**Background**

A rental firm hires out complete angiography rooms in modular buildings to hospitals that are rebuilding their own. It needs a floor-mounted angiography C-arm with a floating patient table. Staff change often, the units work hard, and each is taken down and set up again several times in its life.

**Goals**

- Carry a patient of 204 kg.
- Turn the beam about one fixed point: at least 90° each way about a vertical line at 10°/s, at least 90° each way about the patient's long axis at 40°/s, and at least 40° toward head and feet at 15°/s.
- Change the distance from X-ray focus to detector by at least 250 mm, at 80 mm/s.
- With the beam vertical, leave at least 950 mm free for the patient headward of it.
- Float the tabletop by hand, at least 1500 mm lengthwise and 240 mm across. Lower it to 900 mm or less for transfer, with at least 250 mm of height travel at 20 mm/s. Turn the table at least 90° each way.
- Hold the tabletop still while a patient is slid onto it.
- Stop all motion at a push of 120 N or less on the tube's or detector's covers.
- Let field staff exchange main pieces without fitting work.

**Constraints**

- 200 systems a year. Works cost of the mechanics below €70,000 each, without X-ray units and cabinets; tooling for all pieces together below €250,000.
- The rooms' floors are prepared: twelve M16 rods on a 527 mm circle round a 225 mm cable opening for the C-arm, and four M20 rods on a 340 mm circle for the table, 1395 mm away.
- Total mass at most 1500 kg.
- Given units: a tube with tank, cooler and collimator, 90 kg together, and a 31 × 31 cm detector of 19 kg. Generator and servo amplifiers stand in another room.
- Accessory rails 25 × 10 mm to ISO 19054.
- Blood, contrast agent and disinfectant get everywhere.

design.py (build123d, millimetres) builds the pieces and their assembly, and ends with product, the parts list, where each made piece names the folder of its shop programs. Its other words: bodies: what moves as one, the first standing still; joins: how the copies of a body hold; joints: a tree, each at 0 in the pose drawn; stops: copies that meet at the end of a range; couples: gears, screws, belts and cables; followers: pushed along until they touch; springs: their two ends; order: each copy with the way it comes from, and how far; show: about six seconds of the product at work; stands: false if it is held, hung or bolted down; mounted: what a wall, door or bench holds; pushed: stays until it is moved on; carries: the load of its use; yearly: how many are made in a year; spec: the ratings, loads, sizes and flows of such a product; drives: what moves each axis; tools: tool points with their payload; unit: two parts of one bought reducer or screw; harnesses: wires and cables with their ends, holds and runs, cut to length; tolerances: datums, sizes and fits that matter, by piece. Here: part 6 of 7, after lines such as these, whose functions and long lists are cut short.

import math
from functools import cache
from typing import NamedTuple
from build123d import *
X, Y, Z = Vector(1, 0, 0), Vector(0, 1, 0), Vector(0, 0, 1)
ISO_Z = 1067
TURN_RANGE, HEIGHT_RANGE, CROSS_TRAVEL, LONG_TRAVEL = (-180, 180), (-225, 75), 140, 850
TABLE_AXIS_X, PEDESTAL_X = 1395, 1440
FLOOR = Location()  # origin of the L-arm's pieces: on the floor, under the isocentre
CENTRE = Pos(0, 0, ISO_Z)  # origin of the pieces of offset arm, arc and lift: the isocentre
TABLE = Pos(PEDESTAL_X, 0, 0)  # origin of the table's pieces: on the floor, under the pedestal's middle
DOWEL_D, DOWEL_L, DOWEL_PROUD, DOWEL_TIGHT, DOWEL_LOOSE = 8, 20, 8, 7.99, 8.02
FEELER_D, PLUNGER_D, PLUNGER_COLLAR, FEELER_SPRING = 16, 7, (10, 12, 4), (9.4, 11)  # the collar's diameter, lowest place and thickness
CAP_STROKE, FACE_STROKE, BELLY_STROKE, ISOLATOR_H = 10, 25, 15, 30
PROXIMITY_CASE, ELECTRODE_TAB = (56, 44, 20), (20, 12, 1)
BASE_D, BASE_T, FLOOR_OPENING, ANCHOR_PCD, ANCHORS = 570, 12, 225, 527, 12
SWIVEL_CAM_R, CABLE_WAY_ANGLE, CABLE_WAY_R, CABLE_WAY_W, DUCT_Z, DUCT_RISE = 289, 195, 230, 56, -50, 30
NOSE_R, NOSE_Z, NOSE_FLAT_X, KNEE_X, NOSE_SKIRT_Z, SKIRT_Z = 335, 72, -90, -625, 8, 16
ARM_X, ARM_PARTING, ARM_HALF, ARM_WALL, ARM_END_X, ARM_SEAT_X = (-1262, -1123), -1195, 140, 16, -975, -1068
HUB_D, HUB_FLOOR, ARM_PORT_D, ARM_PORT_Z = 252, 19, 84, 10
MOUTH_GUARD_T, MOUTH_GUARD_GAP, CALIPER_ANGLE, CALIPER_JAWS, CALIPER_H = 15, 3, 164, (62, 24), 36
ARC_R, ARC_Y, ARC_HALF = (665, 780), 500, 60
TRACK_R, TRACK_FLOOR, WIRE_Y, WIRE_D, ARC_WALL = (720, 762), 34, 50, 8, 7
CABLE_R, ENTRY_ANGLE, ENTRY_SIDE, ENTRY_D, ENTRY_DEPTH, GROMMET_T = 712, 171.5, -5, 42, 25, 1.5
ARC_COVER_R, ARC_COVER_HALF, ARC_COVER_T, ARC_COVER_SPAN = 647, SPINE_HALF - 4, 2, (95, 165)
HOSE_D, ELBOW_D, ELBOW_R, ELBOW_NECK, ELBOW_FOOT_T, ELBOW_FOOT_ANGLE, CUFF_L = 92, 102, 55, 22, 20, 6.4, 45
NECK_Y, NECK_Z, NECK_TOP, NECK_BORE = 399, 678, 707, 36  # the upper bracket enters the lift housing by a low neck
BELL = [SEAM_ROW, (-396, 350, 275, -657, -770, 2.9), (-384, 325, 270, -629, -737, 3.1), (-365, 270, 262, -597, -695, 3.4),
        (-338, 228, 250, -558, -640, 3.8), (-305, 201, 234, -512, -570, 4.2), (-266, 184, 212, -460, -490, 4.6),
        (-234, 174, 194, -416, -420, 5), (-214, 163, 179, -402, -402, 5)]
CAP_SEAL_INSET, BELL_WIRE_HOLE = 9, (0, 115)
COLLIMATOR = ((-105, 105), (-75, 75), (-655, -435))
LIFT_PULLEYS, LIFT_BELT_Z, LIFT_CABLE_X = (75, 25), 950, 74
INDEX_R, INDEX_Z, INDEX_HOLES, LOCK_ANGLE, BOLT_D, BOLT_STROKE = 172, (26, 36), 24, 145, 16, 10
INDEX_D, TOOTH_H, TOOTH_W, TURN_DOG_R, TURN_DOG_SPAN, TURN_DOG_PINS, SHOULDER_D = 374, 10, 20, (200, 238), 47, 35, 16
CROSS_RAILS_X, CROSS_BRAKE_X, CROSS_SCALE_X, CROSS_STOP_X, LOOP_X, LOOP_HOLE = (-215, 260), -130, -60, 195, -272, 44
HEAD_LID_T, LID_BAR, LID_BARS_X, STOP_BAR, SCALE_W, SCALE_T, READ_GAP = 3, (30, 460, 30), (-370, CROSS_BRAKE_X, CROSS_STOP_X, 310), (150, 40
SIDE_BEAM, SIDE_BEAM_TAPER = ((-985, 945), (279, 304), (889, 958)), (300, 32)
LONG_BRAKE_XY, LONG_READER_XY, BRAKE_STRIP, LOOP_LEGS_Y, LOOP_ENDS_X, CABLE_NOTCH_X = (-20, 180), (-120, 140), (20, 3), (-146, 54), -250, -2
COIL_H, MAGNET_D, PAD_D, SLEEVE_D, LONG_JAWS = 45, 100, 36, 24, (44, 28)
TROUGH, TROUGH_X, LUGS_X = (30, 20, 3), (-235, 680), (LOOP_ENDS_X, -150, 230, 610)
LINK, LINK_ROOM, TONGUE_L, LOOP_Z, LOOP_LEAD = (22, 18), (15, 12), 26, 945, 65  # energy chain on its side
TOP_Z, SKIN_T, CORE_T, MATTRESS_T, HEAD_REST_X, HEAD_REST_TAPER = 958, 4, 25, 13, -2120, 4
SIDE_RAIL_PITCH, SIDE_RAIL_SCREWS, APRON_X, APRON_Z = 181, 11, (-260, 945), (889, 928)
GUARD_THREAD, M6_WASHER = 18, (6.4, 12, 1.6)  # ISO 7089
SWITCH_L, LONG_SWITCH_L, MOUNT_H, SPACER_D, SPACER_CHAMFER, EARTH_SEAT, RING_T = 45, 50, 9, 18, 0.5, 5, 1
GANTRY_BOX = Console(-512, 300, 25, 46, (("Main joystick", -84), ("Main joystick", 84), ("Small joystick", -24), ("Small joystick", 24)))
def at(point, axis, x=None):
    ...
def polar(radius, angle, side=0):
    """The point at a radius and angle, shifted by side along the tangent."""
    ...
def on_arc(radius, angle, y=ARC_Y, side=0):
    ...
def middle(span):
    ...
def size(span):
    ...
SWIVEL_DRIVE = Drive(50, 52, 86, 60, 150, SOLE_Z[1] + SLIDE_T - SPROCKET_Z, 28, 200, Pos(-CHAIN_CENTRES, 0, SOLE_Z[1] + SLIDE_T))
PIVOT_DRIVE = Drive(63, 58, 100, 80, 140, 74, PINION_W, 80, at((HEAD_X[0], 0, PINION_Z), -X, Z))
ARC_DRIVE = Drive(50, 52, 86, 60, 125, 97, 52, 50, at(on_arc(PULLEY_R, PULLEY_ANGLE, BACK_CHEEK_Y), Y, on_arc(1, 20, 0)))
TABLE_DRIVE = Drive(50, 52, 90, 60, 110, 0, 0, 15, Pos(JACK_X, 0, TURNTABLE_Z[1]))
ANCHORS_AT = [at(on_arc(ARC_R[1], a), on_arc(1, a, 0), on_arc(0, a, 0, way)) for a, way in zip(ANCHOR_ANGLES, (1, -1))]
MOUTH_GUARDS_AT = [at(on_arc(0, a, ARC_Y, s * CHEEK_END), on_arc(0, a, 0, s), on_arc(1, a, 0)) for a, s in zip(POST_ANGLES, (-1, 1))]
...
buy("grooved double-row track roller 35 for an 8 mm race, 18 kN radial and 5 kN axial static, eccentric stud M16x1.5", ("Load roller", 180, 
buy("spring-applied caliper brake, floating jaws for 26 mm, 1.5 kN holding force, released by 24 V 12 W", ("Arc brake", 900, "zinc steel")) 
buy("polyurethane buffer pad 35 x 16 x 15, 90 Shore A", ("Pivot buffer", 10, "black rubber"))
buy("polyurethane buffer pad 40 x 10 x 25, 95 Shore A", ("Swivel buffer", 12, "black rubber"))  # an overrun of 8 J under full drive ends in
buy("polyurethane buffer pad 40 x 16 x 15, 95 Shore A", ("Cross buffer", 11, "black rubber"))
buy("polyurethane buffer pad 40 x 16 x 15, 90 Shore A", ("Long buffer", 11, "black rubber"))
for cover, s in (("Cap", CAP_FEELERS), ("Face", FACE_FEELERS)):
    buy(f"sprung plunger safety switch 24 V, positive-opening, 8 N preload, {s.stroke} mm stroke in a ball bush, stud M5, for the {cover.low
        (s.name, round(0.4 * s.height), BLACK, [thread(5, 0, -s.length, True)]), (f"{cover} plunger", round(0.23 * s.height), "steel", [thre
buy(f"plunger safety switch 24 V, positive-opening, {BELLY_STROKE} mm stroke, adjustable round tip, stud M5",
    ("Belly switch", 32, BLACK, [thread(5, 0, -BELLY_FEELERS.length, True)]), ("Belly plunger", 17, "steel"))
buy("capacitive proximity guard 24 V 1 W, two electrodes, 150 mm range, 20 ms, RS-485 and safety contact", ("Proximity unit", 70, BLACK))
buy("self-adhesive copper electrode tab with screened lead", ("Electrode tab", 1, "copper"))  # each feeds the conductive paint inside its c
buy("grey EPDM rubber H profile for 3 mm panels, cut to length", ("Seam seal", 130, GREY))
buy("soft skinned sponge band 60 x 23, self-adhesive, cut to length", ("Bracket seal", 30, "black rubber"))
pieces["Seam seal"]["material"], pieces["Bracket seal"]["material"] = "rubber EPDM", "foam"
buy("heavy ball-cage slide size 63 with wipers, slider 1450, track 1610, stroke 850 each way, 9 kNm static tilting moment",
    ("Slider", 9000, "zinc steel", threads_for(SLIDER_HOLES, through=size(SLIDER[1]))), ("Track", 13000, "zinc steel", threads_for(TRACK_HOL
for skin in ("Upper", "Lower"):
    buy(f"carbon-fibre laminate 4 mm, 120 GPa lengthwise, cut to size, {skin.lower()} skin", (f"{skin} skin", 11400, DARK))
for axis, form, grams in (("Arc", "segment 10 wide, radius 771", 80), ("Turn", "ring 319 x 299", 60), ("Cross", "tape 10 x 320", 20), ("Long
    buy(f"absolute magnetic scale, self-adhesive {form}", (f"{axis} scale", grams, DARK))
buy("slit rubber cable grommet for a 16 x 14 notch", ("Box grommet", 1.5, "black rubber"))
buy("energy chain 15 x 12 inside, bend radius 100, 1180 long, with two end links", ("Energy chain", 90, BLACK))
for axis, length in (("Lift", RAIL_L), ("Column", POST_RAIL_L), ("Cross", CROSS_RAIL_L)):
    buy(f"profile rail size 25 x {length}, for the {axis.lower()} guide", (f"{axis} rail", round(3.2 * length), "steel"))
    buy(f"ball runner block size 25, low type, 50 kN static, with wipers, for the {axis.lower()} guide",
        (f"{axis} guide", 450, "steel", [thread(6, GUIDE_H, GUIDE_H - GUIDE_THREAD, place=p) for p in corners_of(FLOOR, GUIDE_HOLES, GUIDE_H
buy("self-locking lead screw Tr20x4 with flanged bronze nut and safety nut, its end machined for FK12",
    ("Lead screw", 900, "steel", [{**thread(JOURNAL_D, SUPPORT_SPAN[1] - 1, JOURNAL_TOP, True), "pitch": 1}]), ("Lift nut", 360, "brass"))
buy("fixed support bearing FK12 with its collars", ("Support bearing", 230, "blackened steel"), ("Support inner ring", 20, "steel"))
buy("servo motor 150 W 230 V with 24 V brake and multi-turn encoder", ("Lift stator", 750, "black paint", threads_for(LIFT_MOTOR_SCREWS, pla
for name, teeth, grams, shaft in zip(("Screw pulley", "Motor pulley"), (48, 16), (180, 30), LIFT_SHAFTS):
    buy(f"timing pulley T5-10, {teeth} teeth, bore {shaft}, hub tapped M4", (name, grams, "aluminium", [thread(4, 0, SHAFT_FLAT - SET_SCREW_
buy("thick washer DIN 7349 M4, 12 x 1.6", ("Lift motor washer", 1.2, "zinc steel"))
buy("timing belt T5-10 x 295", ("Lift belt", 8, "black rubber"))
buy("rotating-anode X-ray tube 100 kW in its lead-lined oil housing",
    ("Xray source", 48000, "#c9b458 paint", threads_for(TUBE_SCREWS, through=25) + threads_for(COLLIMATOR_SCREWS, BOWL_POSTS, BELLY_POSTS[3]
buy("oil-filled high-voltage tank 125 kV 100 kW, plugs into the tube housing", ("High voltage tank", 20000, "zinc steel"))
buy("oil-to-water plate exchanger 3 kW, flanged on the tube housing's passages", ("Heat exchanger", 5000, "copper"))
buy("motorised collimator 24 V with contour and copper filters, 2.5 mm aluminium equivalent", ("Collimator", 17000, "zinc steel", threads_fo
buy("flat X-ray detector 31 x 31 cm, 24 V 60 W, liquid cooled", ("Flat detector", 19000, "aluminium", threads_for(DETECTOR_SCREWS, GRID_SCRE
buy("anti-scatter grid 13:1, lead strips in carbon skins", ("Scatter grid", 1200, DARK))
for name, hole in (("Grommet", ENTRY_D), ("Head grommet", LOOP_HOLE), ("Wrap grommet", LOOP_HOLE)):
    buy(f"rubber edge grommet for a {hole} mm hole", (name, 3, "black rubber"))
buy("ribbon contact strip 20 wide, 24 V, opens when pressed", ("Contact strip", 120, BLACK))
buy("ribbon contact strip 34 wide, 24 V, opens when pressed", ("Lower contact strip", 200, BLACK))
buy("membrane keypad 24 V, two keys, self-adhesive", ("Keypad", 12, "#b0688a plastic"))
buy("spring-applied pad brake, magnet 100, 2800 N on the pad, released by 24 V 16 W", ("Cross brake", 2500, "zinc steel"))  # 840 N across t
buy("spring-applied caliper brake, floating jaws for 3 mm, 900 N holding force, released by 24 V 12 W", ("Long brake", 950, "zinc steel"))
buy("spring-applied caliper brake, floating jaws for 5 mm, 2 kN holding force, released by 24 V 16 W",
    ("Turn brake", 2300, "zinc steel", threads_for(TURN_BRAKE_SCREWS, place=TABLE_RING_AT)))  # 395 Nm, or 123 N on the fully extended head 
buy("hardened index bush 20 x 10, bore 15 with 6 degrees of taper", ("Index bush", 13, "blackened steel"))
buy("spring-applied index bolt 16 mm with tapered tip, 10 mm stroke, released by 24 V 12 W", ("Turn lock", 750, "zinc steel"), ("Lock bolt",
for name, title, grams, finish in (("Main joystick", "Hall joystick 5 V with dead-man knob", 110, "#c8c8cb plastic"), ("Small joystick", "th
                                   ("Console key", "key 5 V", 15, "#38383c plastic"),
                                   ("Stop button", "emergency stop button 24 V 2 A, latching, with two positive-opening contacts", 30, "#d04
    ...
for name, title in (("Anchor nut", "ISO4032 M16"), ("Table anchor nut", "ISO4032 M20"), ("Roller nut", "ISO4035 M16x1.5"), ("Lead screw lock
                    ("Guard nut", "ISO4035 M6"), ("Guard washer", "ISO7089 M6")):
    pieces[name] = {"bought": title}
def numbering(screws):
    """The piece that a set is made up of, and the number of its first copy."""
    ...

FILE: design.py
def buy_fasteners(s, finish=None):
    """Screws that carry load are of grade 10.9 or 12.9, and all screws in metal go in with medium threadlocker; the catalogue names say neither"""
    s, stud = s._replace(name=numbering(s)[0]), thread(s.d, 0, -s.length, True)
    if s.kind == "standoff":
        buy(f"hexagon standoff {s.height:g} long, stud M{s.d}, tapped M{s.socket}", (s.name, round(s.d ** 2 * s.height / 42), "zinc steel", [stud, thread(s.socket, s.height, max(1.5, s.height - 12))]))
    elif s.kind == "isolator":
        buy(f"wire-rope isolator {s.height:g} high, 4 N/mm and {BELLY_STROKE} mm each way, stud M{s.d}, tapped M{s.socket}", (s.name, 14, "aluminium", [stud, thread(s.socket, s.height, s.height - 9)]))
    elif s.kind == "mount":
        buy("cable tie mount with stud M5", (s.name, 3, BLACK, [stud]))
    elif s.kind == "earth":
        buy("earth stud M5 with serrated collar, lock washer and nut", (s.name, 7, "brass", [stud]))
    elif s.kind == "buffer":
        buy(f"rubber buffer 16 x 15 with stud M6 x {s.length}", (s.name, 8, "black rubber", [stud]))
    elif s.kind == "switch":
        buy(f"inductive limit switch M18x1, {s.length} long, 5 mm range, 24 V, with lock nut and lead", (s.name, 55, "chrome", [stud]))
    elif s.kind == "reader":
        buy(f"absolute magnetic read head M18x1, {s.length} long, gap up to 2 mm, 24 V, RS-485, with lock nut and lead", (s.name, 55, "chrome", [stud]))
    elif s.kind == "washered":
        buy(f"socket head screw M{s.d}x{s.length} 12.9 with captive hardened washer, ISO 10644", (s.name, round(4 + s.length / 5), "blackened steel", [thread(s.d, -M6_WASHER[2], -s.length, True)]))
    elif s.kind == "shoulder":
        buy(f"socket shoulder screw {SHOULDER_D} x {s.height:g}, thread M{s.d}", (s.name, 65, "blackened steel", [stud]))
    elif s.kind != "roller":
        pieces[s.name] = {"bought": f"{s.kind} M{s.d}x{s.length}", **({"finish": finish} if finish else {})}


# Order of assembly; each step also says which body its copies belong to

bodies, joins = {"floor": []}, []


def copies(name, count, first=1):
    return [f"{name}-{k}" for k in range(first, first + count)]


def copies_of(screws):
    name, first = numbering(screws)
    return copies(name, len(screws.places), first)


def named(names):
    return [n if n[-1].isdigit() else f"{n}-1" for n in (names.split(", ") if isinstance(names, str) else names)]


def put(body, names, way=Z, travel=100, also=(), **more):
    """also: further (body, names) of the same bought unit."""
    step = {"put": [], **({} if "path" in more or "in_place" in more else {"from": list(way), "travel": travel}), **more}
    for owner, some in ((body, names), *also):
        bodies.setdefault(owner, []).extend(named(some))
        step["put"] += named(some)
    return [step]


def each(body, name, ways, travel, first=1):
    return [step for k, way in enumerate(ways) for step in put(body, f"{name}-{k + first}", way, travel)]


def out_of(place):
    return Plane(place).z_dir


def fix(body, *sets, finish=None, then=()):
    """then: the further moves by which the fasteners leave a hollow."""
    steps = []
    for s in sets:
        buy_fasteners(s, finish)
        ways = {}
        for name, place in zip(copies_of(s), s.places):
            ways.setdefault(tuple(round(v, 6) + 0 for v in out_of(place)), []).append(name)
        for way, names in ways.items():
            steps += put(body, names, path=[list(Vector(way) * (s.length + 2)), *then]) if then else put(body, names, way, s.length + 2)
    return steps


def group(name, steps, way=Z, travel=100, **more):
    return [{"group": name, "steps": steps}, {"put": [f"@{name}"], **({} if "path" in more else {"from": list(way), "travel": travel}), **more}]


def join(how, *pairs):
    joins.extend([a, b, how] for some, others in pairs for a in named(some) for b in named(others))


def put_gearmotor(body, name, way, travel, more="", also=()):
    key = name.lower()
    return put(body, f"{name} gearbox, {name} stator, {name} motor brake, {name} encoder{more}", way, travel,
               [(f"{key} output", f"{name} worm wheel"), (f"{key} rotor", f"{name} rotor"), *also])


def put_feelers(body, cover, way):
    return put(body, copies(f"{cover} switch", 4) + copies(f"{cover} spring", 4), way, 15, [(cover.lower(), copies(f"{cover} plunger", 4))])

def put_belly_switch(k):
    return put("arc", f"Belly switch-{k}, Belly plunger-{k}", out_of(BELLY_FEELERS.places[k - 1]), 15)


def control_box(name, k, controls):
    steps = [*put("top", copies("Rail clamp", 2, 2 * k + 1)), *put("top", f"{name} box tray", BOX_UP, 60), *put("top", copies("Lower box standoff", 4, 4 * k + 1), BOX_UP, 15),
             *put("top", f"Batten-{k + 1}", BOX_UP, 30), *put("top", f"{name} box gasket", BOX_UP, 30),
             *group(f"{name} box circuit", [*put("top", f"{name} box board"), *put("top", controls, BOX_UP, 20),
                                            *put("top", [c.replace("-", " seal-") for c in controls], BOX_UP, 110)], BOX_UP, 60)]
    return group(f"{name} box", steps, path=[[0, 0, 9], [0, -80, 0]])


SIDES, BOX_UP, ROUND_THE_ARC = (-Y, Y), out_of(BOXES_AT[GANTRY_BOX]), {"at": [0, 0, ISO_Z], "axis": [0, 1, 0]}
buy_fasteners(LOWER_BOX_POSTS)
buy_fasteners(PULLEY_SET_SCREWS)
buy_fasteners(CHAIN_END_SCREWS)
order = [
    *put("floor", "Base plate"), *fix("floor", ANCHOR_RODS), *put("floor", copies("Anchor nut", ANCHORS)),
    *put("floor", "Floor outer ring", also=[("L-arm", "Floor inner ring")]), *fix("floor", FLOOR_OUTER_SCREWS),
    *put("floor", copies("Sprocket spacer", 6)), *put("floor", "Fixed sprocket"), *fix("floor", SPROCKET_SCREWS, SWIVEL_CAMS),
    *group("L-arm", [
        *put("L-arm", "Sole plate"), *put("L-arm", "Bearing plate", X), *put("L-arm", copies("Side plate", 2)), *put("L-arm", "Front web", Z, 800), *put("L-arm", "Back web", -X),
        *put("L-arm", "Head plate", X), *put("L-arm", "Barrel", -X, 250), *put("L-arm", copies("Pivot stop", 2), X),
        *put("L-arm", "Drive slide"), *fix("L-arm", SLIDE_SCREWS),
        *put_gearmotor("L-arm", "Swivel", Z, 250, ", Swivel angle sensor"), *fix("L-arm", SWIVEL_DRIVE_SCREWS),
        *put("swivel output", "Drive sprocket", -Z), *put("swivel output", "End washer-1", -Z), *fix("swivel output", SWIVEL_END_SCREW)]),
    *fix("L-arm", SOLE_SCREWS, SWIVEL_SWITCH, FOOT_EARTH), *fix("L-arm", SOLE_MOUNTS, then=[[0, 0, 110], [230, 0, 0], [0, 0, 1200]]), *fix("L-arm", RISER_MOUNTS, then=[[0, 0, 250], [-200, 0, 0]]),
    *group("swivel dog", [*put("L-arm", "Swivel dog"), *each("L-arm", "Swivel buffer", SIDES, 30)], path=[[-40, 0, 0], [0, -350, 0]]), *fix("L-arm", SWIVEL_DOG_SCREWS),
    *put("L-arm", "Chain", in_place="wound"), *fix("L-arm", GANTRY_BOARD_POSTS), *put("L-arm", "Gantry board", path=[[25, 0, 0], [0, 0, 280], [-120, 0, 0]]), *fix("L-arm", GANTRY_BOARD_SCREWS),
    *put("L-arm", "Pivot outer ring", -X, 220, [("offset arm", "Pivot inner ring")]), *fix("L-arm", PIVOT_RING_SCREWS, PIVOT_SWITCH),
    *put_gearmotor("L-arm", "Pivot", -X, 300, ", Pivot angle sensor"), *fix("L-arm", PIVOT_DRIVE_SCREWS),
    *put("offset arm", "Pivot shaft", X),
    *group("pivot wheel", [*put("offset arm", "Pivot wheel"), *put("offset arm", "Pivot dog", -X), *put("offset arm", copies("Pivot buffer", 2), -X), *fix("offset arm", PIVOT_CAMS, PIVOT_DOG_SCREWS)], X),
    *put("pivot output", "Pivot pinion", X), *put("pivot output", "End washer-2", X), *fix("pivot output", PIVOT_END_SCREW),
    *put("offset arm", "Offset arm", X), *fix("offset arm", HUB_SCREWS, ARM_CABLE_POST, ARM_MOUNT, CHEEK_DOWELS),
    *put("offset arm", "Back cheek", Y), *fix("offset arm", BACK_CHEEK_SCREWS, IDLERS),
    *put("offset arm", copies("Load roller", CHEEK_ROLLERS, CHEEK_ROLLERS + 1), -Y, 30), *put("offset arm", copies("Roller nut", CHEEK_ROLLERS, CHEEK_ROLLERS + 1), Y, 20),
    *put_gearmotor("offset arm", "Arc", Y, 130, ", Arc angle sensor"), *fix("offset arm", ARC_DRIVE_SCREWS),
    *put("arc output", "Arc pulley", -Y), *put("arc output", "End washer-3", -Y), *fix("arc output", ARC_END_SCREW),
    *put("offset arm", copies("Cheek post", 2), -Y, 20), *fix("offset arm", BACK_POST_SCREWS),
    *group("front cheek", [*put("offset arm", "Front cheek"), *put("offset arm", copies("Load roller", CHEEK_ROLLERS), Y, 30), *put("offset arm", copies("Roller nut", CHEEK_ROLLERS), -Y, 20)], -Y),
    *fix("offset arm", FRONT_CHEEK_SCREWS, FRONT_POST_SCREWS, IDLER_SCREWS), *each("offset arm", "Mouth guard", map(out_of, MOUTH_GUARDS_AT), 30), *fix("offset arm", MOUTH_GUARD_SCREWS, ARC_BUFFERS),
    *group("arc", [*put("arc", "Arc"), *put("arc", copies("Outer race", 2), -X, 30), *put("arc", copies("Inner race", 2), X, turn={**ROUND_THE_ARC, "angle": 180}), *put("arc", "Arc scale", Y, 30),
                   *fix("arc", ARC_CAMS)],
           X, turn={**ROUND_THE_ARC, "angle": 125}),
    *put("arc", "Arc belt, Belt clamp-1, Belt clamp-2", also=[("offset arm", "Arc belt bight")], in_place="threaded"), *put("arc", "Belt anchor", out_of(ANCHORS_AT[1]), 30),
    *fix("arc", BELT_ANCHOR_SCREWS, TENSION_SCREWS, BELT_CLAMP_SCREWS, ARC_DOWELS), *put("offset arm", "Arc brake", Y, 50), *fix("offset arm", CALIPER_SCREWS, ARC_SWITCH, ARC_READER),
    *put("arc", "Upper bracket, Lower bracket", X), *fix("arc", UPPER_TRAY_SCREWS, LOWER_TRAY_SCREWS, TRAY_CABLE_POSTS, TRAY_MOUNTS, BRACKET_EARTH, TUBE_DOWELS, SADDLE_DOWELS),
    *put("arc", "Shutter", -Y), *fix("arc", SHUTTER_SCREWS),
    *group("saddle", [*put("arc", "Saddle"), *put("arc", copies("Lift guide", 4), -Y), *put("arc", "Nut arm", -Y), *fix("arc", LIFT_GUIDE_SCREWS, NUT_ARM_SCREWS)], -Y),
    *fix("arc", SADDLE_SCREWS),
    *group("lift column", [*put("detector", "Lift column"), *put("detector", copies("Lift rail", 2), Y), *fix("detector", LIFT_RAIL_SCREWS)], Z, 420),
    *put("arc", "Lift nut", Z, 280, [("lift screw", "Lead screw")]), *fix("arc", LIFT_NUT_SCREWS), *put("detector", "Lift shelf"), *fix("detector", SHELF_SCREWS),
    *put("detector", "Support bearing", also=[("lift screw", "Support inner ring")]), *fix("detector", SUPPORT_SCREWS), *put("lift screw", "Lead screw lock nut"),
    *put("detector", "Lift stator", -Z, 60, [("lift rotor", "Lift rotor")]), *put("detector", copies("Lift motor washer", 4)), *fix("detector", LIFT_MOTOR_SCREWS),
    *put("lift screw", "Screw pulley"), *put("lift screw", "Pulley set screw-1", -Y, 20), *put("lift rotor", "Motor pulley"), *put("lift rotor", "Pulley set screw-2", -Y, 20),
    *put("detector", "Lift belt", in_place="wound"),
    *put("detector", "Detector plate", -Z), *fix("detector", DECK_SCREWS, LIFT_SWITCHES, DECK_MOUNT, DECK_EARTH), *put("detector", "Flat detector", -Z), *fix("detector", DETECTOR_SCREWS),
    *put("detector", "Scatter grid", -Z), *fix("detector", GRID_SCREWS, FACE_POSTS), *put_feelers("detector", "Face", -Z),
    *put("detector", "Proximity unit-2"), *fix("detector", DETECTOR_UNIT_SCREWS),
    *fix("offset arm", FIN_POSTS, BULGE_POSTS, HOSE_POSTS, CHEEK_MOUNT, CHEEK_EARTH), *put("offset arm", "Arm cuff", Y), *fix("offset arm", CUFF_SCREWS),
    *put("arc", "Arc cover", -on_arc(1, middle(ARC_COVER_SPAN), 0), 30), *fix("arc", ARC_COVER_SCREWS, finish=ARC_PAINT),
    *put("arc", "Grommet", out_of(ENTRY_AT), 30), *put("arc", "Arc elbow", -on_arc(1, ARC_COVER_SPAN[1], 0), 30), *fix("arc", ARC_ELBOW_SCREWS),
    *put("offset arm", "Back carriage cover", Y, 220), *fix("offset arm", FIN_SCREWS, BULGE_SCREWS, finish=GREY),
    *group("bumper", [*put("face", "Detector face"), *put("face", "Electrode tab-3", Z, 180), *put("face", "Contact strip", -Z, 180), *put("face", "Upper bumper", -Z, 180),
                      *put("face", "Lower contact strip", -Z), *put("face", "Lower bumper", -Z)], -Z, 180), *fix("face", FACE_SCREWS, finish=WHITE),
    *put("L-arm", "Tread plate", path=[[0, 0, 15], [0, -600, 0]]), *fix("L-arm", TREAD_SCREWS), *put("L-arm", "Nose packer"),
    *put("L-arm", "Nose cover", turn={"at": [NOSE_R, 0, NOSE_SKIRT_Z], "axis": [0, 1, 0], "angle": 2}, path=[[0, 0, 175], [0, -750, 0]]), *fix("L-arm", NOSE_SCREWS, finish=WHITE),
    *put("arc", "Bracket seal", -Y, 200),
    *group("X-ray head", [*put("arc", "Xray source"), *put("arc", "High voltage tank", -Y), *put("arc", "Heat exchanger"), *fix("arc", TANK_SCREWS, COOLER_SCREWS, BOWL_POSTS),
                          *fix("arc", BOWL_ISOLATORS, BELLY_POSTS[3]), *put_belly_switch(5),
                          *group("bowl", [*put("arc", "Tube bowl"), *put("arc", "Electrode tab-1", Z, 250), *put("arc", "Seam seal", Z, 30)], -Z, 250),
                          *fix("arc", BOWL_SCREWS, finish=WHITE)], path=[[-DOWEL_PROUD - 0.5, 0, 0], [0, -600, 0]]),
    *fix("arc", TUBE_SCREWS), *put("arc", "Collimator"), *fix("arc", COLLIMATOR_SCREWS, BELL_ISOLATORS, *BELLY_POSTS[:3]),
    *(step for k in range(1, 5) for step in put_belly_switch(k)), *put("arc", "Proximity unit-1", Y, 30), *fix("arc", TUBE_UNIT_SCREWS),
    *put("arc", "Upper lid, Lower lid", Y, 480), *fix("arc", UPPER_LID_SCREWS, LOWER_LID_SCREWS, finish=WHITE),
    *group("near side", [*put("L-arm", "Near side cover"), *put("L-arm", "Floor wiper-1", Y, 150)], -Y, 150),
    *group("far side", [*put("L-arm", "Far side cover"), *put("L-arm", "Floor wiper-2", -Y, 150)], Y, 150), *fix("L-arm", NEAR_SIDE_SCREWS, FAR_SIDE_SCREWS, finish=WHITE),
    *fix("L-arm", DRUM_POSTS, BLOCK_POSTS), *put("L-arm", "Pinion cover", path=[[0, 0, -170], [60, 0, 0]]),
    *put("L-arm", "Near collar", -Y, 220), *put("L-arm", "Far collar", Y, 220), *fix("L-arm", BLOCK_SCREWS, COLLAR_SCREWS, finish=BLACK),
    *fix("offset arm", FRONT_COVER_POSTS), *put("offset arm", "Front carriage cover", path=[[0, -102, 0], [200, 0, 0], [0, -900, 0]]), *fix("offset arm", FRONT_COVER_SCREWS, finish=GREY),
    *fix("offset arm", STRUT_POSTS), *put("offset arm", "Strut cover", X, 200), *put("offset arm", "Strut lid", -X, 30), *fix("offset arm", STRUT_SCREWS, STRUT_LID_SCREWS, finish=GREY),
    *put("L-arm", "Drum cover", -X, 230), *fix("L-arm", DRUM_SCREWS, finish=WHITE),
    *group("bell", [*put("arc", "Tube bell"), *put("arc", "Electrode tab-2", -Z, 420)], Z, 420),
    *put_feelers("arc", "Cap", Z), *put("arc", "Cap seal"),
    *put("cap", "Tube cap"), *put("cap", "Cap tab", -Y), *fix("cap", CAP_SCREWS, finish=WHITE),
    *fix("detector", FRONT_HOUSING_POSTS, BACK_HOUSING_POSTS), *put("detector", "Front housing", Z, 600),
    *group("back housing", [*put("detector", "Back housing"), *put("detector", "Knob", X), *fix("detector", KNOB_SCREW)], Z, 620),
    *fix("detector", FRONT_HOUSING_SCREWS, BACK_HOUSING_SCREWS, finish=WHITE), *fix("detector", SHELL_POSTS),
    *group("detector shell", [*put("detector", "Detector shell"), *each("detector", "Keypad", (-Y, -X), 100)], path=[[0, 0, 105], [0, -200, 0]]), *fix("detector", SHELL_SCREWS, finish=WHITE),

    *put("floor", "Table base"), *fix("floor", TABLE_RODS), *put("floor", copies("Table anchor nut", 4)),
    *put("floor", "Table outer ring", also=[("pedestal", "Table inner ring")]), *fix("floor", TABLE_RING_SCREWS),
    *put("floor", copies("Index spacer", 8)), *put("floor", "Brake disc"), *put("floor", copies("Index spacer", 8, 9)),
    *group("index ring", [*put("floor", "Index ring"), *put("floor", copies("Index bush", INDEX_HOLES), Z, 20)]), *fix("floor", INDEX_SCREWS), *put("floor", "Turn scale"), *put("pedestal", "Ring shim"),
    *group("pedestal", [*put("pedestal", "Turntable"), *each("pedestal", "Pedestal end", (-X, X), 100),
                        *put("turn dog", "Turn dog", -Z), *fix("pedestal", TURN_DOG_SCREWS)]),
    *fix("pedestal", TURNTABLE_SCREWS, TURN_READER, TURNTABLE_MOUNT, PEDESTAL_MOUNTS, PEDESTAL_EARTH), *put("pedestal", "Turn brake", X, 170), *fix("pedestal", TURN_BRAKE_SCREWS),
    *each("pedestal", "Plinth bar", SIDES, 40), *fix("pedestal", PLINTH_BAR_SCREWS), *put("pedestal", "Turn lock", Z, 40, [("lock bolt", "Lock bolt")]), *fix("pedestal", LOCK_SCREWS),
    *put_gearmotor("pedestal", "Jack", Z, 500, also=[("column", "Jack nut")]), *fix("pedestal", TABLE_DRIVE_SCREWS, TABLE_BOARD_POSTS),
    *put("jack output", "End washer-4"), *fix("jack output", JACK_END_SCREW),
    *put("pedestal", "Table board", X), *fix("pedestal", TABLE_BOARD_SCREWS),
    *fix("pedestal", WRAP_POSTS), *group("wrap tray", [*put("pedestal", "Wrap tray"), *put("pedestal", "Wrap tube"), *each("pedestal", "Wrap grommet", (-Z, Z), 20), *fix("pedestal", WRAP_MOUNT)], Z, 450),
    *fix("pedestal", WRAP_SCREWS),
    *group("column", [
        *put("column", "Nut plate"), *put("column", "Near column side", -Y), *put("column", "Far column side", Y), *each("column", "Column end", (-X, X), 50),
        *each("column", "Column rail", map(out_of, POST_RAILS), 50), *fix("column", POST_RAIL_SCREWS, HEIGHT_CAMS),
        *(step for first in (1, 2) for step in put("pedestal", copies("Column guide", 8)[first - 1::2], -Z, 320)),
        *put("pedestal", "Near upright", -Y, 40), *put("pedestal", "Far upright", Y, 40), *fix("pedestal", POST_GUIDE_SCREWS)], Z, 520),
    *each("pedestal", "Guide shim", 2 * (-X, X), 40), *fix("pedestal", UPRIGHT_SCREWS), *fix("column", JACK_NUT_SCREWS), *fix("pedestal", HEIGHT_SWITCH),
    *group("head", [*put("column", "Top plate"), *put("column", "Crown frame", -Z), *put("column", copies("Lid bar", len(LID_BARS_X))), *fix("column", COLUMN_EARTH)]),
    *fix("column", TOP_PLATE_SCREWS),
    *put("column", "Head lid"), *put("column", "Head grommet, Cross scale, Stop bar-1, Guide pad-1, Guide pad-2"), *fix("column", HEAD_LID_SCREWS, CROSS_STOP_SCREWS, HEAD_MOUNT),
    *each("column", "Cross buffer", SIDES, 30),
    *group("carriage", [
        *put("carriage", "Carriage floor"), *put("carriage", copies("Cross rail", 2), -Z), *fix("carriage", CROSS_RAIL_SCREWS), *each("column", "Cross guide", 2 * SIDES, 260),
        *put("carriage", copies("Cleat", 2)), *put("carriage", "Near carriage side", -Y), *put("carriage", "Far carriage side", Y), *fix("carriage", CLEAT_SIDE_SCREWS, CLEAT_FLOOR_SCREWS),
        *put("carriage", "Nose pan, Tail pan", -Z), *fix("carriage", PAN_SCREWS, finish=MID_PAINT)]),
    *fix("column", CROSS_GUIDE_SCREWS, then=[[0, 0, -30], [0, -400, 0]]),
    *put("carriage", "Slider-1", -Y, also=[("top", "Track-1")]), *put("carriage", "Slider-2", Y, also=[("top", "Track-2")]), *fix("carriage", SLIDER_SCREWS, BEAM_MOUNT, BEAM_EARTH),

    *put("carriage", "Cross brake, Long brake"), *fix("carriage", CROSS_BRAKE_SCREWS, LONG_BRAKE_SCREWS, CROSS_READER, FLOOR_MOUNT),
    *group("back lid", [*put("carriage", "Back lid"), *put("carriage", "Lid trough"), *fix("carriage", TROUGH_SCREWS),
                        *put("carriage", "Energy chain-2", -Y, 30), *put("carriage", copies_of(CHAIN_END_SCREWS)[2:], -Y, 10), *fix("carriage", LONG_READER, LID_MOUNT)]),
    *put("carriage", "Stop bar-2"), *fix("carriage", BACK_LID_SCREWS, LONG_STOP_SCREWS), *each("carriage", "Long buffer", (-X, X), 30),
    *group("near beam", [*put("top", "Near side beam"), *put("top", copies("Cable lug", len(LUGS_X)), Y), *put("top", "Frame trough", Y),
                         *put("top", "Energy chain-1", Y, 30), *put("top", copies_of(CHAIN_END_SCREWS)[:2], Y, 10), *fix("top", FRAME_MOUNT, FRAME_EARTH)]),
    *group("far beam", [*put("top", "Far side beam"), *put("top", copies("End stop", 2), -Y)], Y), *fix("top", TRACK_SCREWS, finish=LIGHT_PAINT),
    *each("top", "Apron", SIDES, 50), *fix("top", APRON_SCREWS),
    *put("top", copies("Rail spacer", SIDE_RAIL_SCREWS), -Y), *put("top", copies("Rail spacer", SIDE_RAIL_SCREWS, SIDE_RAIL_SCREWS + 1), Y),
    *each("top", "Side rail", SIDES, 50), *fix("top", RAIL_SCREWS),
    *control_box("Gantry", 0, copies("Main joystick", 2) + copies("Small joystick", 2)),
    *control_box("Image", 1, copies("Small joystick", 3, 3) + copies("Console key", 3) + ["Stop button-1"]), *fix("top", BATTEN_SCREWS, CLAMP_SET_SCREWS),
    *put("carriage", "Front lid", path=[[-90, 0, 0], [0, 0, 100]]), *fix("carriage", FRONT_LID_SCREWS),
    *group("tabletop", [*put("top", "Lower skin"), *put("top", "Top core"), *put("top", "Head core, Edge bar-1, Edge bar-2"), *put("top", "Upper skin"),
                        *put("top", "Brake strip, Long scale", -Z), *fix("top", STRAP_STUDS)]),
    *fix("top", TOP_SCREWS), *put("top", "Mattress"), *fix("top", UPPER_BOX_POSTS),
    *put("top", copies("Box grommet", 2), BOX_UP, 30),
    *group("guarded shell", [*put("top", "Gantry box shell"), *put("top", copies("Guard washer", 6), BOX_UP), *put("top", copies("Guard nut", 6), BOX_UP),
                             *put("top", "Guard, Hoop-1, Hoop-2", BOX_UP), *put("top", copies("Guard washer", 6, 7), -BOX_UP, 15), *put("top", copies("Guard nut", 6, 7), -BOX_UP, 15)], BOX_UP, 160),
    *put("top", "Image box shell", BOX_UP, 160), *fix("top", BOX_SCREWS, finish=WHITE),
    *put("top", copies("Main joystick nut", 2), path=[list(way) for way in (BOX_UP * 81, X.cross(BOX_UP) * 6.5, BOX_UP * 4.5, X.cross(BOX_UP) * 120)]),
    *put("top", [*copies("Small joystick nut", 5), *copies("Console key nut", 3), "Stop button nut"], BOX_UP, 120),
    *each("pedestal", "Plinth", SIDES, 250), *fix("pedestal", PLINTH_SCREWS), *each("pedestal", "Lower cover", SIDES, 250), *fix("pedestal", LOWER_COVER_SCREWS),
    *each("column", "Upper cover", SIDES, 270), *fix("column", UPPER_COVER_SCREWS), *each("column", "Head cover", SIDES, 290), *fix("column", HEAD_COVER_SCREWS),
]

# Fillet welds of the steel frames, the butt weld in the L-arm's sole, and the filled grooves between barrel and side plates. The seats of bearings and rails are cut after welding.
join("weld", (copies("Side plate", 2), "Bearing plate, Sole plate, Front web, Back web, Head plate, Barrel"), ("Bearing plate", "Sole plate"), ("Head plate", "Barrel, Pivot stop-1, Pivot stop-2"),
     ("Turntable", copies("Pedestal end", 2)), ("Wrap tray", "Wrap tube"),
     ("Near column side, Far column side", ["Nut plate", *copies("Column end", 2)]), ("Top plate", ["Crown frame", *copies("Lid bar", len(LID_BARS_X))]),
     ("Near side beam", copies("Cable lug", len(LUGS_X))), ("Frame trough", copies("Cable lug", len(LUGS_X))[1:]), ("Far side beam", copies("End stop", 2)))
join("glue", ("Arc", copies("Outer race", 2) + copies("Inner race", 2) + ["Grommet"]), ("Tube bell", "Cap seal"), ("Tube cap", "Cap tab"),
     ("Detector face", "Contact strip, Lower contact strip, Upper bumper, Lower bumper"), ("Pivot dog", copies("Pivot buffer", 2)),
     ("Detector shell", copies("Keypad", 2)), ("Near side cover", "Floor wiper-1"), ("Far side cover", "Floor wiper-2"))
join("glue", ("Tube bowl", "Seam seal, Electrode tab-1"), ("Tube bell", "Electrode tab-2"), ("Detector face", "Electrode tab-3"), ("Lower bracket", "Bracket seal"),
     ("Arc", "Arc scale"), ("Wrap tray", "Wrap grommet-1"), ("Wrap tube", "Wrap grommet-2"), ("Swivel dog", copies("Swivel buffer", 2)),
     ("Stop bar-1", copies("Cross buffer", 2)), ("Stop bar-2", copies("Long buffer", 2)))
join("rests", ("Mattress", "Upper skin"))
join("glue", ("Top core, Head core, Edge bar-1, Edge bar-2", "Lower skin, Upper skin"), ("Lower skin", "Brake strip, Long scale"), ("Head lid", "Cross scale, Head grommet"), ("Index ring", "Turn scale"),
     ("Gantry box tray", "Gantry box gasket"), ("Image box tray", "Image box gasket"),
     ("Gantry box shell", "Box grommet-1"), ("Image box shell", "Box grommet-2"))
join("press", ("Index ring", copies("Index bush", INDEX_HOLES)))
join("press", ("Offset arm", copies("Cheek dowel", 4)), ("Arc", copies("Arc dowel", 4)), ("Lower bracket", copies("Tube dowel", 2)), ("Upper bracket", copies("Saddle dowel", 2)))
join("solder", ("Gantry box board", copies("Main joystick", 2) + copies("Small joystick", 2)),
     ("Image box board", [*copies("Small joystick", 3, 3), *copies("Console key", 3), "Stop button"]))


# Wiring
# The cabinets stand outside, and their cables rise through the two floor openings, where the floor ducts' glands clamp them. The gantry's make a loose turn
#   in the well of the floor bearing, which winds and unwinds; the table's rise in a tube on its axis and come down in a bow, and twist 175 degrees a metre.
# Rails: 325 V DC link for five servo amplifiers in the cabinet, switched by the contactors of the stop loop; 24 V 10 A from the cabinet's supply, each branch fused there
#   for its wire: gantry board 2 A, table board 4 A, detector 4 A, collimator 2 A, arc brake 1 A; again 1 A on the gantry board, 3 A on the table board and 0.5 A in each box;
#   5 V 0.1 A from the regulator on each board; the generator's inverter feeds the tank.
# Motors: swivel 2.6 A, pivot 5.8 A, arc 3.8 A, lift 1.2 A, jack 3.2 A, three times that at peak. One hybrid cable takes power, 24 V brake and encoder from each to its amplifier.
# The arc's caliper brake has a cable of its own to the brake output of the arc's amplifier; it also falls in when the scale on the arc and the motor's encoder
#   differ by half a degree, as they do if the belt breaks or jumps or the clutch slips.
# Gantry board: J2 swivel switch and angle sensor, J3 pivot switch and the angle sensors of pivot and arc, J4 arc switch, lift switches, touch loop and keypads,
#   J5 the arc's read head and both proximity units.
# Touch loop: the five belly switches, four in the cap, four in the detector face, both contact strips and both proximity units in series.
#   A touch or a broken wire opens it, and with it the stop loop.
# The proximity units feel a body 150 mm from bell, bowl or face, against the field taught for each pose, and the gantry brakes to 5 degrees a second:
#   from the pivot's 40 the bowl goes 13 mm in their 20 ms and 21 mm in braking. At 30 mm they open the loop.
# With 100 ms for relay, contactor and brake, the slowed bowl then goes 9 of its 12 mm of overtravel, and the face, even at full speed, 19 of its 23.
# The pivot has no slip clutch, since 780 Nm of unbalance would hang on it; its amplifier trips at 150 Nm off the torque that the pose asks for.
#   A separate monitor in the cabinet, with current sensors of its own and the angle from the gearbox's potentiometer, also opens the stop loop.
# Table board: J2 turn brake, height switch and turn lock, J3 cross and long brake, each coil on a MOSFET of its own, J4 both control boxes,
#   J5 the read heads of turn and floats; from these the controller drops the brakes before the top can meet the gantry.
# The switches of lift and table height mark the last 7 to 11 mm of travel, where the drives creep; those of swivel, pivot and arc trip just outside the ranges.
# Earth: L-arm, offset arm, arc, detector, pedestal, column, carriage and top frame each have a wire of their own to the cabinet's earth bar, so that no bearing carries it.
# Stop loop: cabinet, relay on the gantry board, stop button, relay on the table board, contactor. When it opens, all drives are cut and their brakes fall in.
#   The button's second contact holds a second contactor by wires of its own.

BUS, SECOND_STOP = ("+24V", "GND", "BUS_A", "BUS_B"), ("STOP3", "STOP4")
PLUGS = {"Gantry board": [(*BUS, "STOP1", "STOP2"), ("V24", "SWIVEL_END", "GND", "+5V", "SWIVEL_ANGLE", "GND", ""), ("V24", "PIVOT_END", "GND", "+5V", "PIVOT_ANGLE", "GND", "+5V", "ARC_ANGLE", "GND"),
                          ("V24", "ARC_END", "GND", "V24", "LIFT_LOW", "GND", "V24", "LIFT_HIGH", "GND", "V24", "TOUCH", "V24", "KEY_UP", "KEY_DOWN"), 3 * ("V24", *BUS[1:])],
         "Table board": [(*BUS, "STOP1", "STOP2", *SECOND_STOP), ("V24", "TURN_BRAKE", "V24", "HEIGHT_END", "GND", "V24", "TURN_LOCK"), ("V24", "CROSS_BRAKE", "V24", "LONG_BRAKE"),
                         ("V24", *BUS[1:], "V24", *BUS[1:], "STOP1", "STOP_BUTTON", *SECOND_STOP), 3 * ("V24", *BUS[1:]) + ("",)],
         "Gantry box board": [BUS], "Image box board": [(*BUS, "STOP1", "STOP_BUTTON", *SECOND_STOP)]}
CORE_COLOURS = ("brown", "black", "blue", "white", "grey", "pink", "red", "violet")


def outlet(copy, by, place, **more):
    return {"on": named(copy)[0], "by": by, "at": list(place.position), "out": list(out_of(place)), **more}


def ties(key, saddles, *bundles, **more):
    """A cable tie on each of the saddles, round a bundle of that diameter."""
    return {f"{key}{k}": {"tie": copies_of(saddles)[k - 1], "at": list((saddles.frame * p * Pos(0, 0, MOUNT_H + d / 2)).position), "along": list(Plane(p).x_dir), **more}
            for k, (p, d) in enumerate(zip(saddles.places, bundles), 1)}


def cuff(copy, start):
    place = CENTRE * start * Pos(0, 0, CUFF_L / 2)
    return {"by": copy, "at": list(place.position), "along": list(out_of(place))}


def switch_ends(switches, side):
    """Each switch has two leads, which leave outward (1) or inward (-1) along y."""
    return {f"{switches.name}{k}": outlet(f"{switches.name}-{k}", "lead", CENTRE * at((p * Pos(0, 0, 8)).position + way * FEELER_D / 2, way))
            for k, p in enumerate(switches.places, 1) for way in [Y * math.copysign(1, side * p.position.Y)]}


def unit_end(k, side, x, plug="SMA"):
    """A socket in one of the long sides of a proximity unit."""
    _, width, height = PROXIMITY_CASE
    return outlet(f"Proximity unit-{k}", plug, CENTRE * list(PROXIMITY_AT.values())[k - 1] * at((x, side * width / 2, height / 2), Y * side))


def electrode_harness(k, cover, start, after, *way):
    tab = outlet(f"Electrode tab-{k}", "lead", CENTRE * TABS_AT[cover] * Pos(0, 0, ELECTRODE_TAB[2]))
    return {"name": f"{cover.capitalize()} electrode", "after": after, "ends": {"unit": start, "tab": tab}, "runs": [["unit", *way, "tab"]],
            "cables": [{"kind": "coax", "d": 1.8, "from": "unit", "to": "tab"}]}


def covered(cover, *via):
    return {"via": list(via), "cover": cover}


def in_arc(*angles):
    return [list(on_arc(CABLE_R, a) + Z * ISO_Z) for a in angles]


def coil(axis_x, turns):
    """Points (radius, angle, height) round an upright axis."""
    return [list(Vector(*polar(r, a), z) + X * axis_x) for r, a, z in turns]


def sockets(board):
    """Their screw-terminal plugs are wired once the cables are pulled in."""
    return {f"J{k}": {"board": f"{board}-1", "ref": f"J{k}", "fitted_in_place": True} for k in range(1, len(PLUGS[board]) + 1)}


def signal(board, plug, pins, to, d, amps=0.05, far=None):
    """A control cable from a span of pins of one of the board's plugs; far: the nets at its other end, if they have other names."""
    nets = PLUGS[board][plug - 1][pins[0] - 1:pins[1]]
    return {"kind": f"{len(nets)}x{0.5 if amps > 1 else 0.25} screened robot cable", "d": d, "from": f"J{plug}", "to": to,
            "cores": [[a if a == b else f"{a}>{b}", str(pins[0] + k), str(k + 1), CORE_COLOURS[k], amps if k < 2 else 0.05] for k, (a, b) in enumerate(zip(nets, far or nets))]}


def from_floor(kind, d, to, amps=0):
    return {"kind": kind, "d": d, "from": "floor", "to": to, **({"amps": amps} if amps else {})}


def earth_ends(screws):
    return {s.name: {"on": copies_of(s)[0], "by": "ring M5", "at": list(p.origin), "out": list(p.x_dir), "row": list(p.z_dir)}
            for s in screws for p in [Plane(s.frame * s.places[0] * Pos(0, 0, s.height))]}


def earth_wires(screws):
    return [["PE", f"floor.{pin}", f"{s.name}.1", "2.5 mm2 green-yellow flex"] for pin, s in enumerate(screws, 9)]


GANTRY_EARTHS, TABLE_EARTHS = (FOOT_EARTH, CHEEK_EARTH, BRACKET_EARTH, DECK_EARTH), (PEDESTAL_EARTH, COLUMN_EARTH, BEAM_EARTH, FRAME_EARTH)
GANTRY_COIL = [(85, 315, -23), (95, 270, 4), (108, 225, 31), (123, 180, 34), *((130, a, 34) for a in range(135, -90, -45)), (125, -90, 34)]
TABLE_BOW = [(0, 0, 150), (0, 0, 425), (50, 84, 535), (100, 84, 415), (95, 93, 230)]
BELLY_ENDS = {f"Belly switch{k}": outlet(f"Belly switch-{k}", "lead", CENTRE * p * at((FEELER_D / 2, 0, 8), X)) for k, p in enumerate(BELLY_FEELERS.places, 1)}
TOUCH_ENDS = {**BELLY_ENDS, "tube guard": unit_end(1, 1, 19, "M8 3"), **switch_ends(CAP_FEELERS, 1), "detector guard": unit_end(2, -1, 19, "M8 3"),
              **switch_ends(FACE_FEELERS, -1), "lower strip": outlet("Lower contact strip", "JST PH 2", CENTRE * STRIP_LEADS_AT[1]),
              "upper strip": outlet("Contact strip", "JST PH 2", CENTRE * STRIP_LEADS_AT[0], keyed="either way round closes the loop")}
TOUCH_PINS, TOUCH_NETS = ["J4.10", *(f"{end}.{pin}" for end in TOUCH_ENDS for pin in (1, 2)), "J4.11"], ["V24", *(f"TOUCH{k}" for k in range(1, len(TOUCH_ENDS))), "TOUCH"]
gantry_harness = {
    "name": "Gantry", "after": "Arc elbow screw-3",
    "ends": {
        "floor": {"by": "open", "at": [80, 0, DUCT_Z], "out": [0, *polar(1, 180 - DUCT_RISE)]}, **sockets("Gantry board"), **earth_ends(GANTRY_EARTHS), **TOUCH_ENDS,
        "swivel motor": outlet("Swivel encoder", "M23", SWIVEL_DRIVE.place * motor_socket(SWIVEL_DRIVE)),
        "swivel angle": outlet("Swivel angle sensor", "lead", SWIVEL_DRIVE.place * at((-18, 0, SWIVEL_DRIVE.height + 12), -X)),
        "swivel switch": outlet("Swivel limit switch", "lead", SWIVEL_SWITCH.places[0]),
        "pivot motor": outlet("Pivot encoder", "M23", PIVOT_DRIVE.place * motor_socket(PIVOT_DRIVE)),
        "pivot angle": outlet("Pivot angle sensor", "lead", PIVOT_DRIVE.place * at((18, 0, PIVOT_DRIVE.height + 12), X)),
        "pivot switch": outlet("Pivot limit switch", "lead", PIVOT_SWITCH.places[0]),
        "arc motor": outlet("Arc encoder", "M23", CENTRE * ARC_DRIVE.place * motor_socket(ARC_DRIVE)),
        "arc switch": outlet("Arc limit switch", "lead", CENTRE * ARC_SWITCH.places[0]),
        "arc angle": outlet("Arc angle sensor", "lead", CENTRE * ARC_DRIVE.place * at((-18, 0, ARC_DRIVE.height + 12), -X)),
        "arc brake": outlet("Arc brake", "lead", CENTRE * CALIPER_AT * at((38, 0, CALIPER_H - 10), X)),
        **{f"tube {name}": outlet("Xray source", by, CENTRE * place, after="Tube screw-4", fitted_in_place=True)
           for (name, place), by in zip(TUBE_SOCKETS.items(), ("M40", "M23", "fitting", "fitting"))},
        "collimator": outlet("Collimator", "M12 8", CENTRE * COLLIMATOR_SOCKET, after="Collimator screw-4"),
        **{f"detector {name}": outlet("Flat detector", by, CENTRE * place) for (name, place), by in zip(DETECTOR_SOCKETS.items(), ("M12 4", "LC", "fitting", "fitting"))},
        "lift motor": outlet("Lift stator", "M17", CENTRE * LIFT_MOTOR_PLACE * at((0, 0, -LIFT_MOTOR_L - 10), -Z)),
        "lift high": outlet("Lift limit switch-1", "lead", CENTRE * LIFT_SWITCHES.places[0]),
        "lift low": outlet("Lift limit switch-2", "lead", CENTRE * LIFT_SWITCHES.places[1]),
        **{f"keypad{k}": outlet(f"Keypad-{k}", "JST XH 3", CENTRE * p * at((0, 0, 0), -Z), keyed="both keypads are wired alike") for k, p in enumerate(KEYPADS_AT, 1)},
        "tube proximity": unit_end(1, 1, 0, "M8 4"), "detector proximity": unit_end(2, -1, 0, "M8 4"), ARC_READER.name: outlet(ARC_READER.name, "lead", CENTRE * ARC_READER.places[0])},
    "holds": {**ties("sole", SOLE_MOUNTS, 38, 38, 39), **ties("riser", RISER_MOUNTS, 37, 37, 36), **ties("arm", ARM_MOUNT, 34), **ties("cheek", CHEEK_MOUNT, 8),
              "carriage": {"at": [ARM_PARTING - 10, ARC_Y + 50, ISO_Z + ARM_PORT_Z + 10], "along": [0, 1, 0.3]},
              "cuff1": cuff("Arm cuff-1", ARM_CUFF_AT), "cuff2": cuff("Arc elbow-1", ENTRY_AT * cuff_place()),
              "entry": {"by": "Grommet-1", "at": list((CENTRE * ENTRY_AT * Pos(0, 0, -ARC_WALL / 2)).position), "along": list(out_of(ENTRY_AT))},
              **ties("bracket", TRAY_MOUNTS, 19, 25), **ties("deck", DECK_MOUNT, 19),
              "bell": {"at": [*BELL_WIRE_HOLE, ISO_Z + BELL[-1][3] + 2], "along": [0, 0, 1]},
              "head": {"by": "tape", "on": "Collimator-1", "at": [25, COLLIMATOR[1][1] + 4, ISO_Z - 580], "along": [0, 0, 1]},
              "panel": {"by": "tape", "on": "Flat detector-1", "at": [60, 160, ISO_Z + PANEL_Z + PANEL_T + 3], "along": [1, 0, 0]}},
    "runs": [
        ["floor", 1440, *coil(0, GANTRY_COIL), [-165, -48, 58], [-275, -68, 88], "sole1"],
        covered("ties", "sole1", 390, [-710, -82, 88], "sole2", 405, "sole3", 265, "riser1", 200, "riser2", 290, "riser3"),
        ["riser3", 1080, [-1500, -40, 980], [-1400, 0, ISO_Z], [-1270, 0, ISO_Z], [-1190, 110, ISO_Z], "arm1", 88, "carriage", 146, "cuff1"],
        covered("grey conduit 70", "cuff1", 1525, [-1070, 640, 1460], [-880, 700, 1670], [-600, 730, 1600], [-490, 650, 1340], "cuff2"),
        ["cuff2", 117, "entry"], covered("ties", "entry", 1240, *in_arc(162, 140, 118, 96, 88), "bracket1"), covered("ties", "entry", 1470, *in_arc(186, 212, 238, 264, 272), "bracket2"),
        ["bracket1", 660, [LIFT_CABLE_X, 335, ISO_Z + NECK_Z], [LIFT_CABLE_X + 4, 270, ISO_Z + NECK_Z], [200, 205, ISO_Z + 660], [235, 205, ISO_Z + 520], "deck1"],
        ["sole1", 235, "swivel switch"], ["sole2", 185, "swivel angle"], ["sole3", 440, [-1350, -5, 95], "swivel motor"],
        ["riser1", 235, [-1440, -50, 330], "J1"], ["riser1", 275, [-1420, 20, 330], "J2"], ["riser2", 225, "J3"], ["riser2", 155, "J4"],
        ["riser1", 280, [-1430, -15, 320], "J5"], ["cheek1", 180, ARC_READER.name],
        ["riser1", 310, "pivot motor"], ["riser3", 250, "pivot angle"], ["riser3", 655, [-1510, -30, 1200], "pivot switch"],
        ["carriage", 160, [-1180, 600, ISO_Z + 60], "arc motor"], ["carriage", 505, [-1150, 600, ISO_Z + 70], [-1000, 620, ISO_Z + 135], "cheek1", 280, "arc switch"],
        ["bracket2", 185, "tube power"], ["bracket2", 220, "tube control"], ["bracket2", 285, "tube flow"], ["bracket2", 285, "tube return"],
        ["bracket2", 345, *(list((CENTRE * COLLIMATOR_PORT * Pos(0, 0, z)).position) for z in (-10, 30)), "collimator"],
        ["deck1", 280, "detector supply"], ["deck1", 270, "detector fibre"], ["deck1", 290, "detector flow"], ["deck1", 280, "detector return"],
        ["deck1", 330, "lift motor"], ["deck1", 180, "lift high"], ["deck1", 715, [-20, 185, ISO_Z + 600], [-10, 180, ISO_Z + 860], "lift low"],
        ["deck1", 535, [95, -60, ISO_Z + 450], [15, -175, ISO_Z + 445], "keypad1"],
        ["deck1", 455, [-30, 130, ISO_Z + 460], [-150, 70, ISO_Z + 462], "keypad2"],
        ["deck1", 300, [-20, 130, ISO_Z + 445], "detector proximity"], ["deck1", 285, [-20, 140, ISO_Z + 445], "detector guard"],
        ["deck1", 375, [-20, 170, ISO_Z + 445], [-75, 165, ISO_Z + 410], [-30, 160, ISO_Z + 360], "panel"], ["panel", 175, [95, 185, ISO_Z + 365], "upper strip"],
        ["panel", 235, [110, 195, ISO_Z + 345], [40, 195, ISO_Z + 280], "lower strip"],
        *(["panel", length, [s * 155, 150, ISO_Z + 362], *[[s * 175, 40, ISO_Z + 362]] * far, f"Face switch{k}"]
          for k, (s, far, length) in enumerate(((-1, 0, 320), (-1, 1, 520), (1, 0, 160), (1, 1, 370)), 1)),
        ["bracket2", 380, list((CENTRE * COLLIMATOR_PORT).position), [25, 130, ISO_Z - 625], "head", 195, "bell"],
        ["bracket2", 435, list((CENTRE * COLLIMATOR_PORT).position), [-10, 140, ISO_Z - 630], "tube proximity"],
        ["head", 75, "tube guard"], ["head", 385, [-90, 115, ISO_Z - 545], "Belly switch1"], ["head", 245, [100, 100, ISO_Z - 520], "Belly switch2"],
        ["head", 540, [115, 90, ISO_Z - 510], [120, -90, ISO_Z - 530], "Belly switch3"], ["head", 135, "Belly switch4"],
        ["bracket2", 435, [30, 200, ISO_Z - 765], [30, 104, ISO_Z - 790], "Belly switch5"],
        ["bell", 330, [-115, 80, ISO_Z - 385], [-120, -70, ISO_Z - 388], "Cap switch1"], ["bell", 115, "Cap switch2"],
        ["bell", 320, [112, 80, ISO_Z - 385], [115, -70, ISO_Z - 388], "Cap switch3"], ["bell", 115, "Cap switch4"],
        ["carriage", 380, [-1150, 610, ISO_Z + 50], [-1000, 670, ISO_Z + 20], "arc angle"], ["cheek1", 180, [-790, 635, ISO_Z + 150], "arc brake"],
        ["sole2", 180, FOOT_EARTH.name], ["cheek1", 100, CHEEK_EARTH.name], ["bracket2", 135, BRACKET_EARTH.name], ["deck1", 130, DECK_EARTH.name]],
    "wires": earth_wires(GANTRY_EARTHS) + [[net, a, b, "0.25 mm2 orange flex"] for net, a, b in zip(TOUCH_NETS, TOUCH_PINS[::2], TOUCH_PINS[1::2])]
    + [[net, f"keypad1.{pin}", f"keypad2.{pin}", "AWG28 white"] for pin, net in enumerate(PLUGS["Gantry board"][3][-3:], 1)],
    "cables": [
        from_floor("hybrid servo robot cable", 10, "swivel motor", 2.6), from_floor("hybrid servo robot cable", 10, "pivot motor", 5.8),
        from_floor("hybrid servo robot cable", 10, "arc motor", 3.8), from_floor("hybrid servo robot cable", 8, "lift motor", 1.2),
        from_floor("3x6 screened robot cable", 14, "tube power", 20), from_floor("12x0.5 screened robot cable", 9, "tube control", 3),
        from_floor("PU hose 8x6", 8, "tube flow"), from_floor("PU hose 8x6", 8, "tube return"), from_floor("8x0.25 screened robot cable", 6, "collimator", 1),
        from_floor("4x0.5 screened robot cable", 5.5, "detector supply", 2.5), from_floor("fibre", 3, "detector fibre"),
        from_floor("PU hose 6x4", 6, "detector flow"), from_floor("PU hose 6x4", 6, "detector return"), from_floor("2x0.25 screened robot cable", 3.8, "arc brake", 0.5),
        *(signal("Gantry board", *row) for row in (
            (1, (1, 6), "floor", 5.5, 0.5), (2, (1, 3), "swivel switch", 4), (2, (4, 6), "swivel angle", 4), (3, (1, 3), "pivot switch", 4), (3, (4, 6), "pivot angle", 4),
            (3, (7, 9), "arc angle", 4), (4, (1, 3), "arc switch", 4), (4, (4, 6), "lift low", 4), (4, (7, 9), "lift high", 4), (4, (12, 14), "keypad1", 4),
            (5, (1, 4), ARC_READER.name, 4.2), (5, (5, 8), "tube proximity", 4.2), (5, (9, 12), "detector proximity", 4.2)))]}

electrode_harnesses = [electrode_harness(1, "bowl", unit_end(1, 1, -20), "Proximity screw-2", 430, [-70, 120, ISO_Z - 640], [-60, 125, ISO_Z - 850]),
                       electrode_harness(2, "bell", unit_end(1, -1, 0), "Proximity screw-2", 200, [-90, 130, ISO_Z - 470]),
                       electrode_harness(3, "face", unit_end(2, -1, -18), "Proximity screw-4", 395, [-85, 90, ISO_Z + 440], [-100, 175, ISO_Z + 420], [-120, 197, ISO_Z + 340])]

table_harness = {
    "name": "Table", "after": "Rail clamp screw-4",
    "ends": {
        "floor": {"by": "open", "at": [TABLE_AXIS_X, 0, DUCT_Z], "out": [0, 0, 1]}, **sockets("Table board"), **earth_ends(TABLE_EARTHS),
        "jack motor": outlet("Jack encoder", "M23", TABLE * TABLE_DRIVE.place * motor_socket(TABLE_DRIVE)),
        "height switch": outlet("Height limit switch", "lead", TABLE * HEIGHT_SWITCH.places[0]),
        "turn brake": outlet("Turn brake", "M8 3", TABLE * TURN_BRAKE_SOCKET),
        "cross brake": outlet("Cross brake", "lead", TABLE * CROSS_BRAKE_AT * at((MAGNET_D / 2 - 1, 0, 25), X)),
        "long brake": outlet("Long brake", "lead", TABLE * LONG_BRAKE_AT * at((-25, 0, 35), -X)),
        "turn lock": outlet("Turn lock", "lead", TABLE * LOCK_AT * at((0, 20, 35), Y)),
        **{s.name: outlet(s.name, "lead", TABLE * s.places[0]) for s in (TURN_READER, CROSS_READER, LONG_READER)},
        "gantry box": {"board": "Gantry box board-1", "ref": "J1"}, "image box": {"board": "Image box board-1", "ref": "J1"}},
    "holds": {**ties("wrap", WRAP_MOUNT, 17, after="Wrap screw-4"), **ties("turntable", TURNTABLE_MOUNT, 21), **ties("pedestal", PEDESTAL_MOUNTS, 15, 17),
              **ties("head", HEAD_MOUNT, 15), **ties("carriage", BEAM_MOUNT, 15),
              **ties("floor", FLOOR_MOUNT, 10, after=copies_of(FLOOR_MOUNT)[0]), **ties("lid", LID_MOUNT, 10), **ties("frame", FRAME_MOUNT, 10),
              "notch": {"by": "tape", "on": "Near side beam-1", "at": [PEDESTAL_X + CABLE_NOTCH_X, -middle(SIDE_BEAM[1]), TOP_Z - 6], "along": [0, 1, 0]}},

    "runs": [
        ["floor", 1030, *coil(TABLE_AXIS_X, TABLE_BOW), "wrap1", 360, [PEDESTAL_X - 265, 5, 160], [PEDESTAL_X - 275, -75, 105], "turntable1"],
        covered("ties", "turntable1", 550, [PEDESTAL_X - 30, -68, 98], [PEDESTAL_X + 160, -72, 115], "pedestal2"),
        covered("ties", "turntable1", 320, [PEDESTAL_X - 265, -105, 150], "pedestal1"),
        ["pedestal2", 275, "J1"], ["pedestal2", 220, "J2"], ["pedestal2", 275, "J3"], ["pedestal2", 215, "J4"], ["pedestal2", 245, "J5"], ["pedestal2", 255, [PEDESTAL_X + 200, -100, 170], TURN_READER.name],
        ["turntable1", 290, [PEDESTAL_X - 270, -70, 95], [PEDESTAL_X - 275, 10, 110], "jack motor"], ["pedestal2", 200, "turn brake"],
        ["pedestal1", 720, [PEDESTAL_X - 240, -60, 520], [PEDESTAL_X - 260, 100, 640], [PEDESTAL_X + LOOP_X, 0, 795], "head1", 680,
         [PEDESTAL_X - 560, 5, 850], [PEDESTAL_X - 640, 110, 855], [PEDESTAL_X - 560, 205, 865], "carriage1", 315, "lid1"],
        {"via": ["lid1", round(LONG_TRAVEL + 2 * LOOP_LEAD + math.pi * size(LOOP_LEGS_Y) / 2), "frame1"], "chain": True},
        ["pedestal1", 240, [PEDESTAL_X - 190, -205, 420], "height switch"], ["carriage1", 305, "floor1", 115, "cross brake"], ["floor1", 175, "long brake"],
        ["floor1", 230, [PEDESTAL_X - 80, 75, 915], CROSS_READER.name], ["floor1", 95, LONG_READER.name],
        ["frame1", 170, "notch", 285, [PEDESTAL_X - 400, -335, 953], "gantry box"],
        ["notch", 215, [PEDESTAL_X - 200, -335, 953], "image box"], ["turntable1", 330, [PEDESTAL_X - 285, -50, 85], [PEDESTAL_X - 280, 90, 100], "turn lock"],
        ["pedestal2", 130, PEDESTAL_EARTH.name], ["pedestal1", 645, [PEDESTAL_X - 255, -150, 560], COLUMN_EARTH.name], ["carriage1", 125, BEAM_EARTH.name], ["notch", 80, FRAME_EARTH.name]],
    "wires": earth_wires(TABLE_EARTHS),
    "cables": [
        from_floor("hybrid servo robot cable", 10, "jack motor", 3.2),
        *(signal("Table board", *row) for row in (
            (1, (1, 8), "floor", 7.2, 2), (2, (1, 2), "turn brake", 3.8, 0.5), (2, (3, 5), "height switch", 4), (2, (6, 7), "turn lock", 3.8, 0.5),
            (3, (1, 2), "cross brake", 3.8, 0.5), (3, (3, 4), "long brake", 3.8, 0.5),
            (4, (1, 4), "gantry box", 4.2, 0.1, BUS), (4, (5, 12), "image box", 5.4, 0.1, PLUGS["Image box board"][0]),
            (5, (1, 4), TURN_READER.name, 4.2), (5, (5, 8), CROSS_READER.name, 4.2), (5, (9, 12), LONG_READER.name, 4.2)))]}


def hinge(name, on, moves, place, span=None, **more):
    return {"name": name, "type": "hinge", "on": on, "moves": moves, "at": list(place.position), "axis": list(out_of(place)), **({"range": span} if span else {}), **more}


def slide(name, on, moves, place, span, **more):
    return {**hinge(name, on, moves, place, span, **more), "type": "slide"}


GEARMOTORS = [("Swivel", "L-arm", FLOOR, SWIVEL_DRIVE), ("Pivot", "L-arm", FLOOR, PIVOT_DRIVE), ("Arc", "offset arm", CENTRE, ARC_DRIVE), ("Jack", "pedestal", TABLE, TABLE_DRIVE)]
SENSING_COVERS = [("Cap", "arc", CAP_FEELERS), ("Face", "detector", FACE_FEELERS)]
PATIENT_KG = 204

product = {
    "name": "Floor-mounted angiography C-arm with patient table",
    "yearly": 200,
    "pieces": pieces,
    "bodies": bodies,
    "joins": joins,
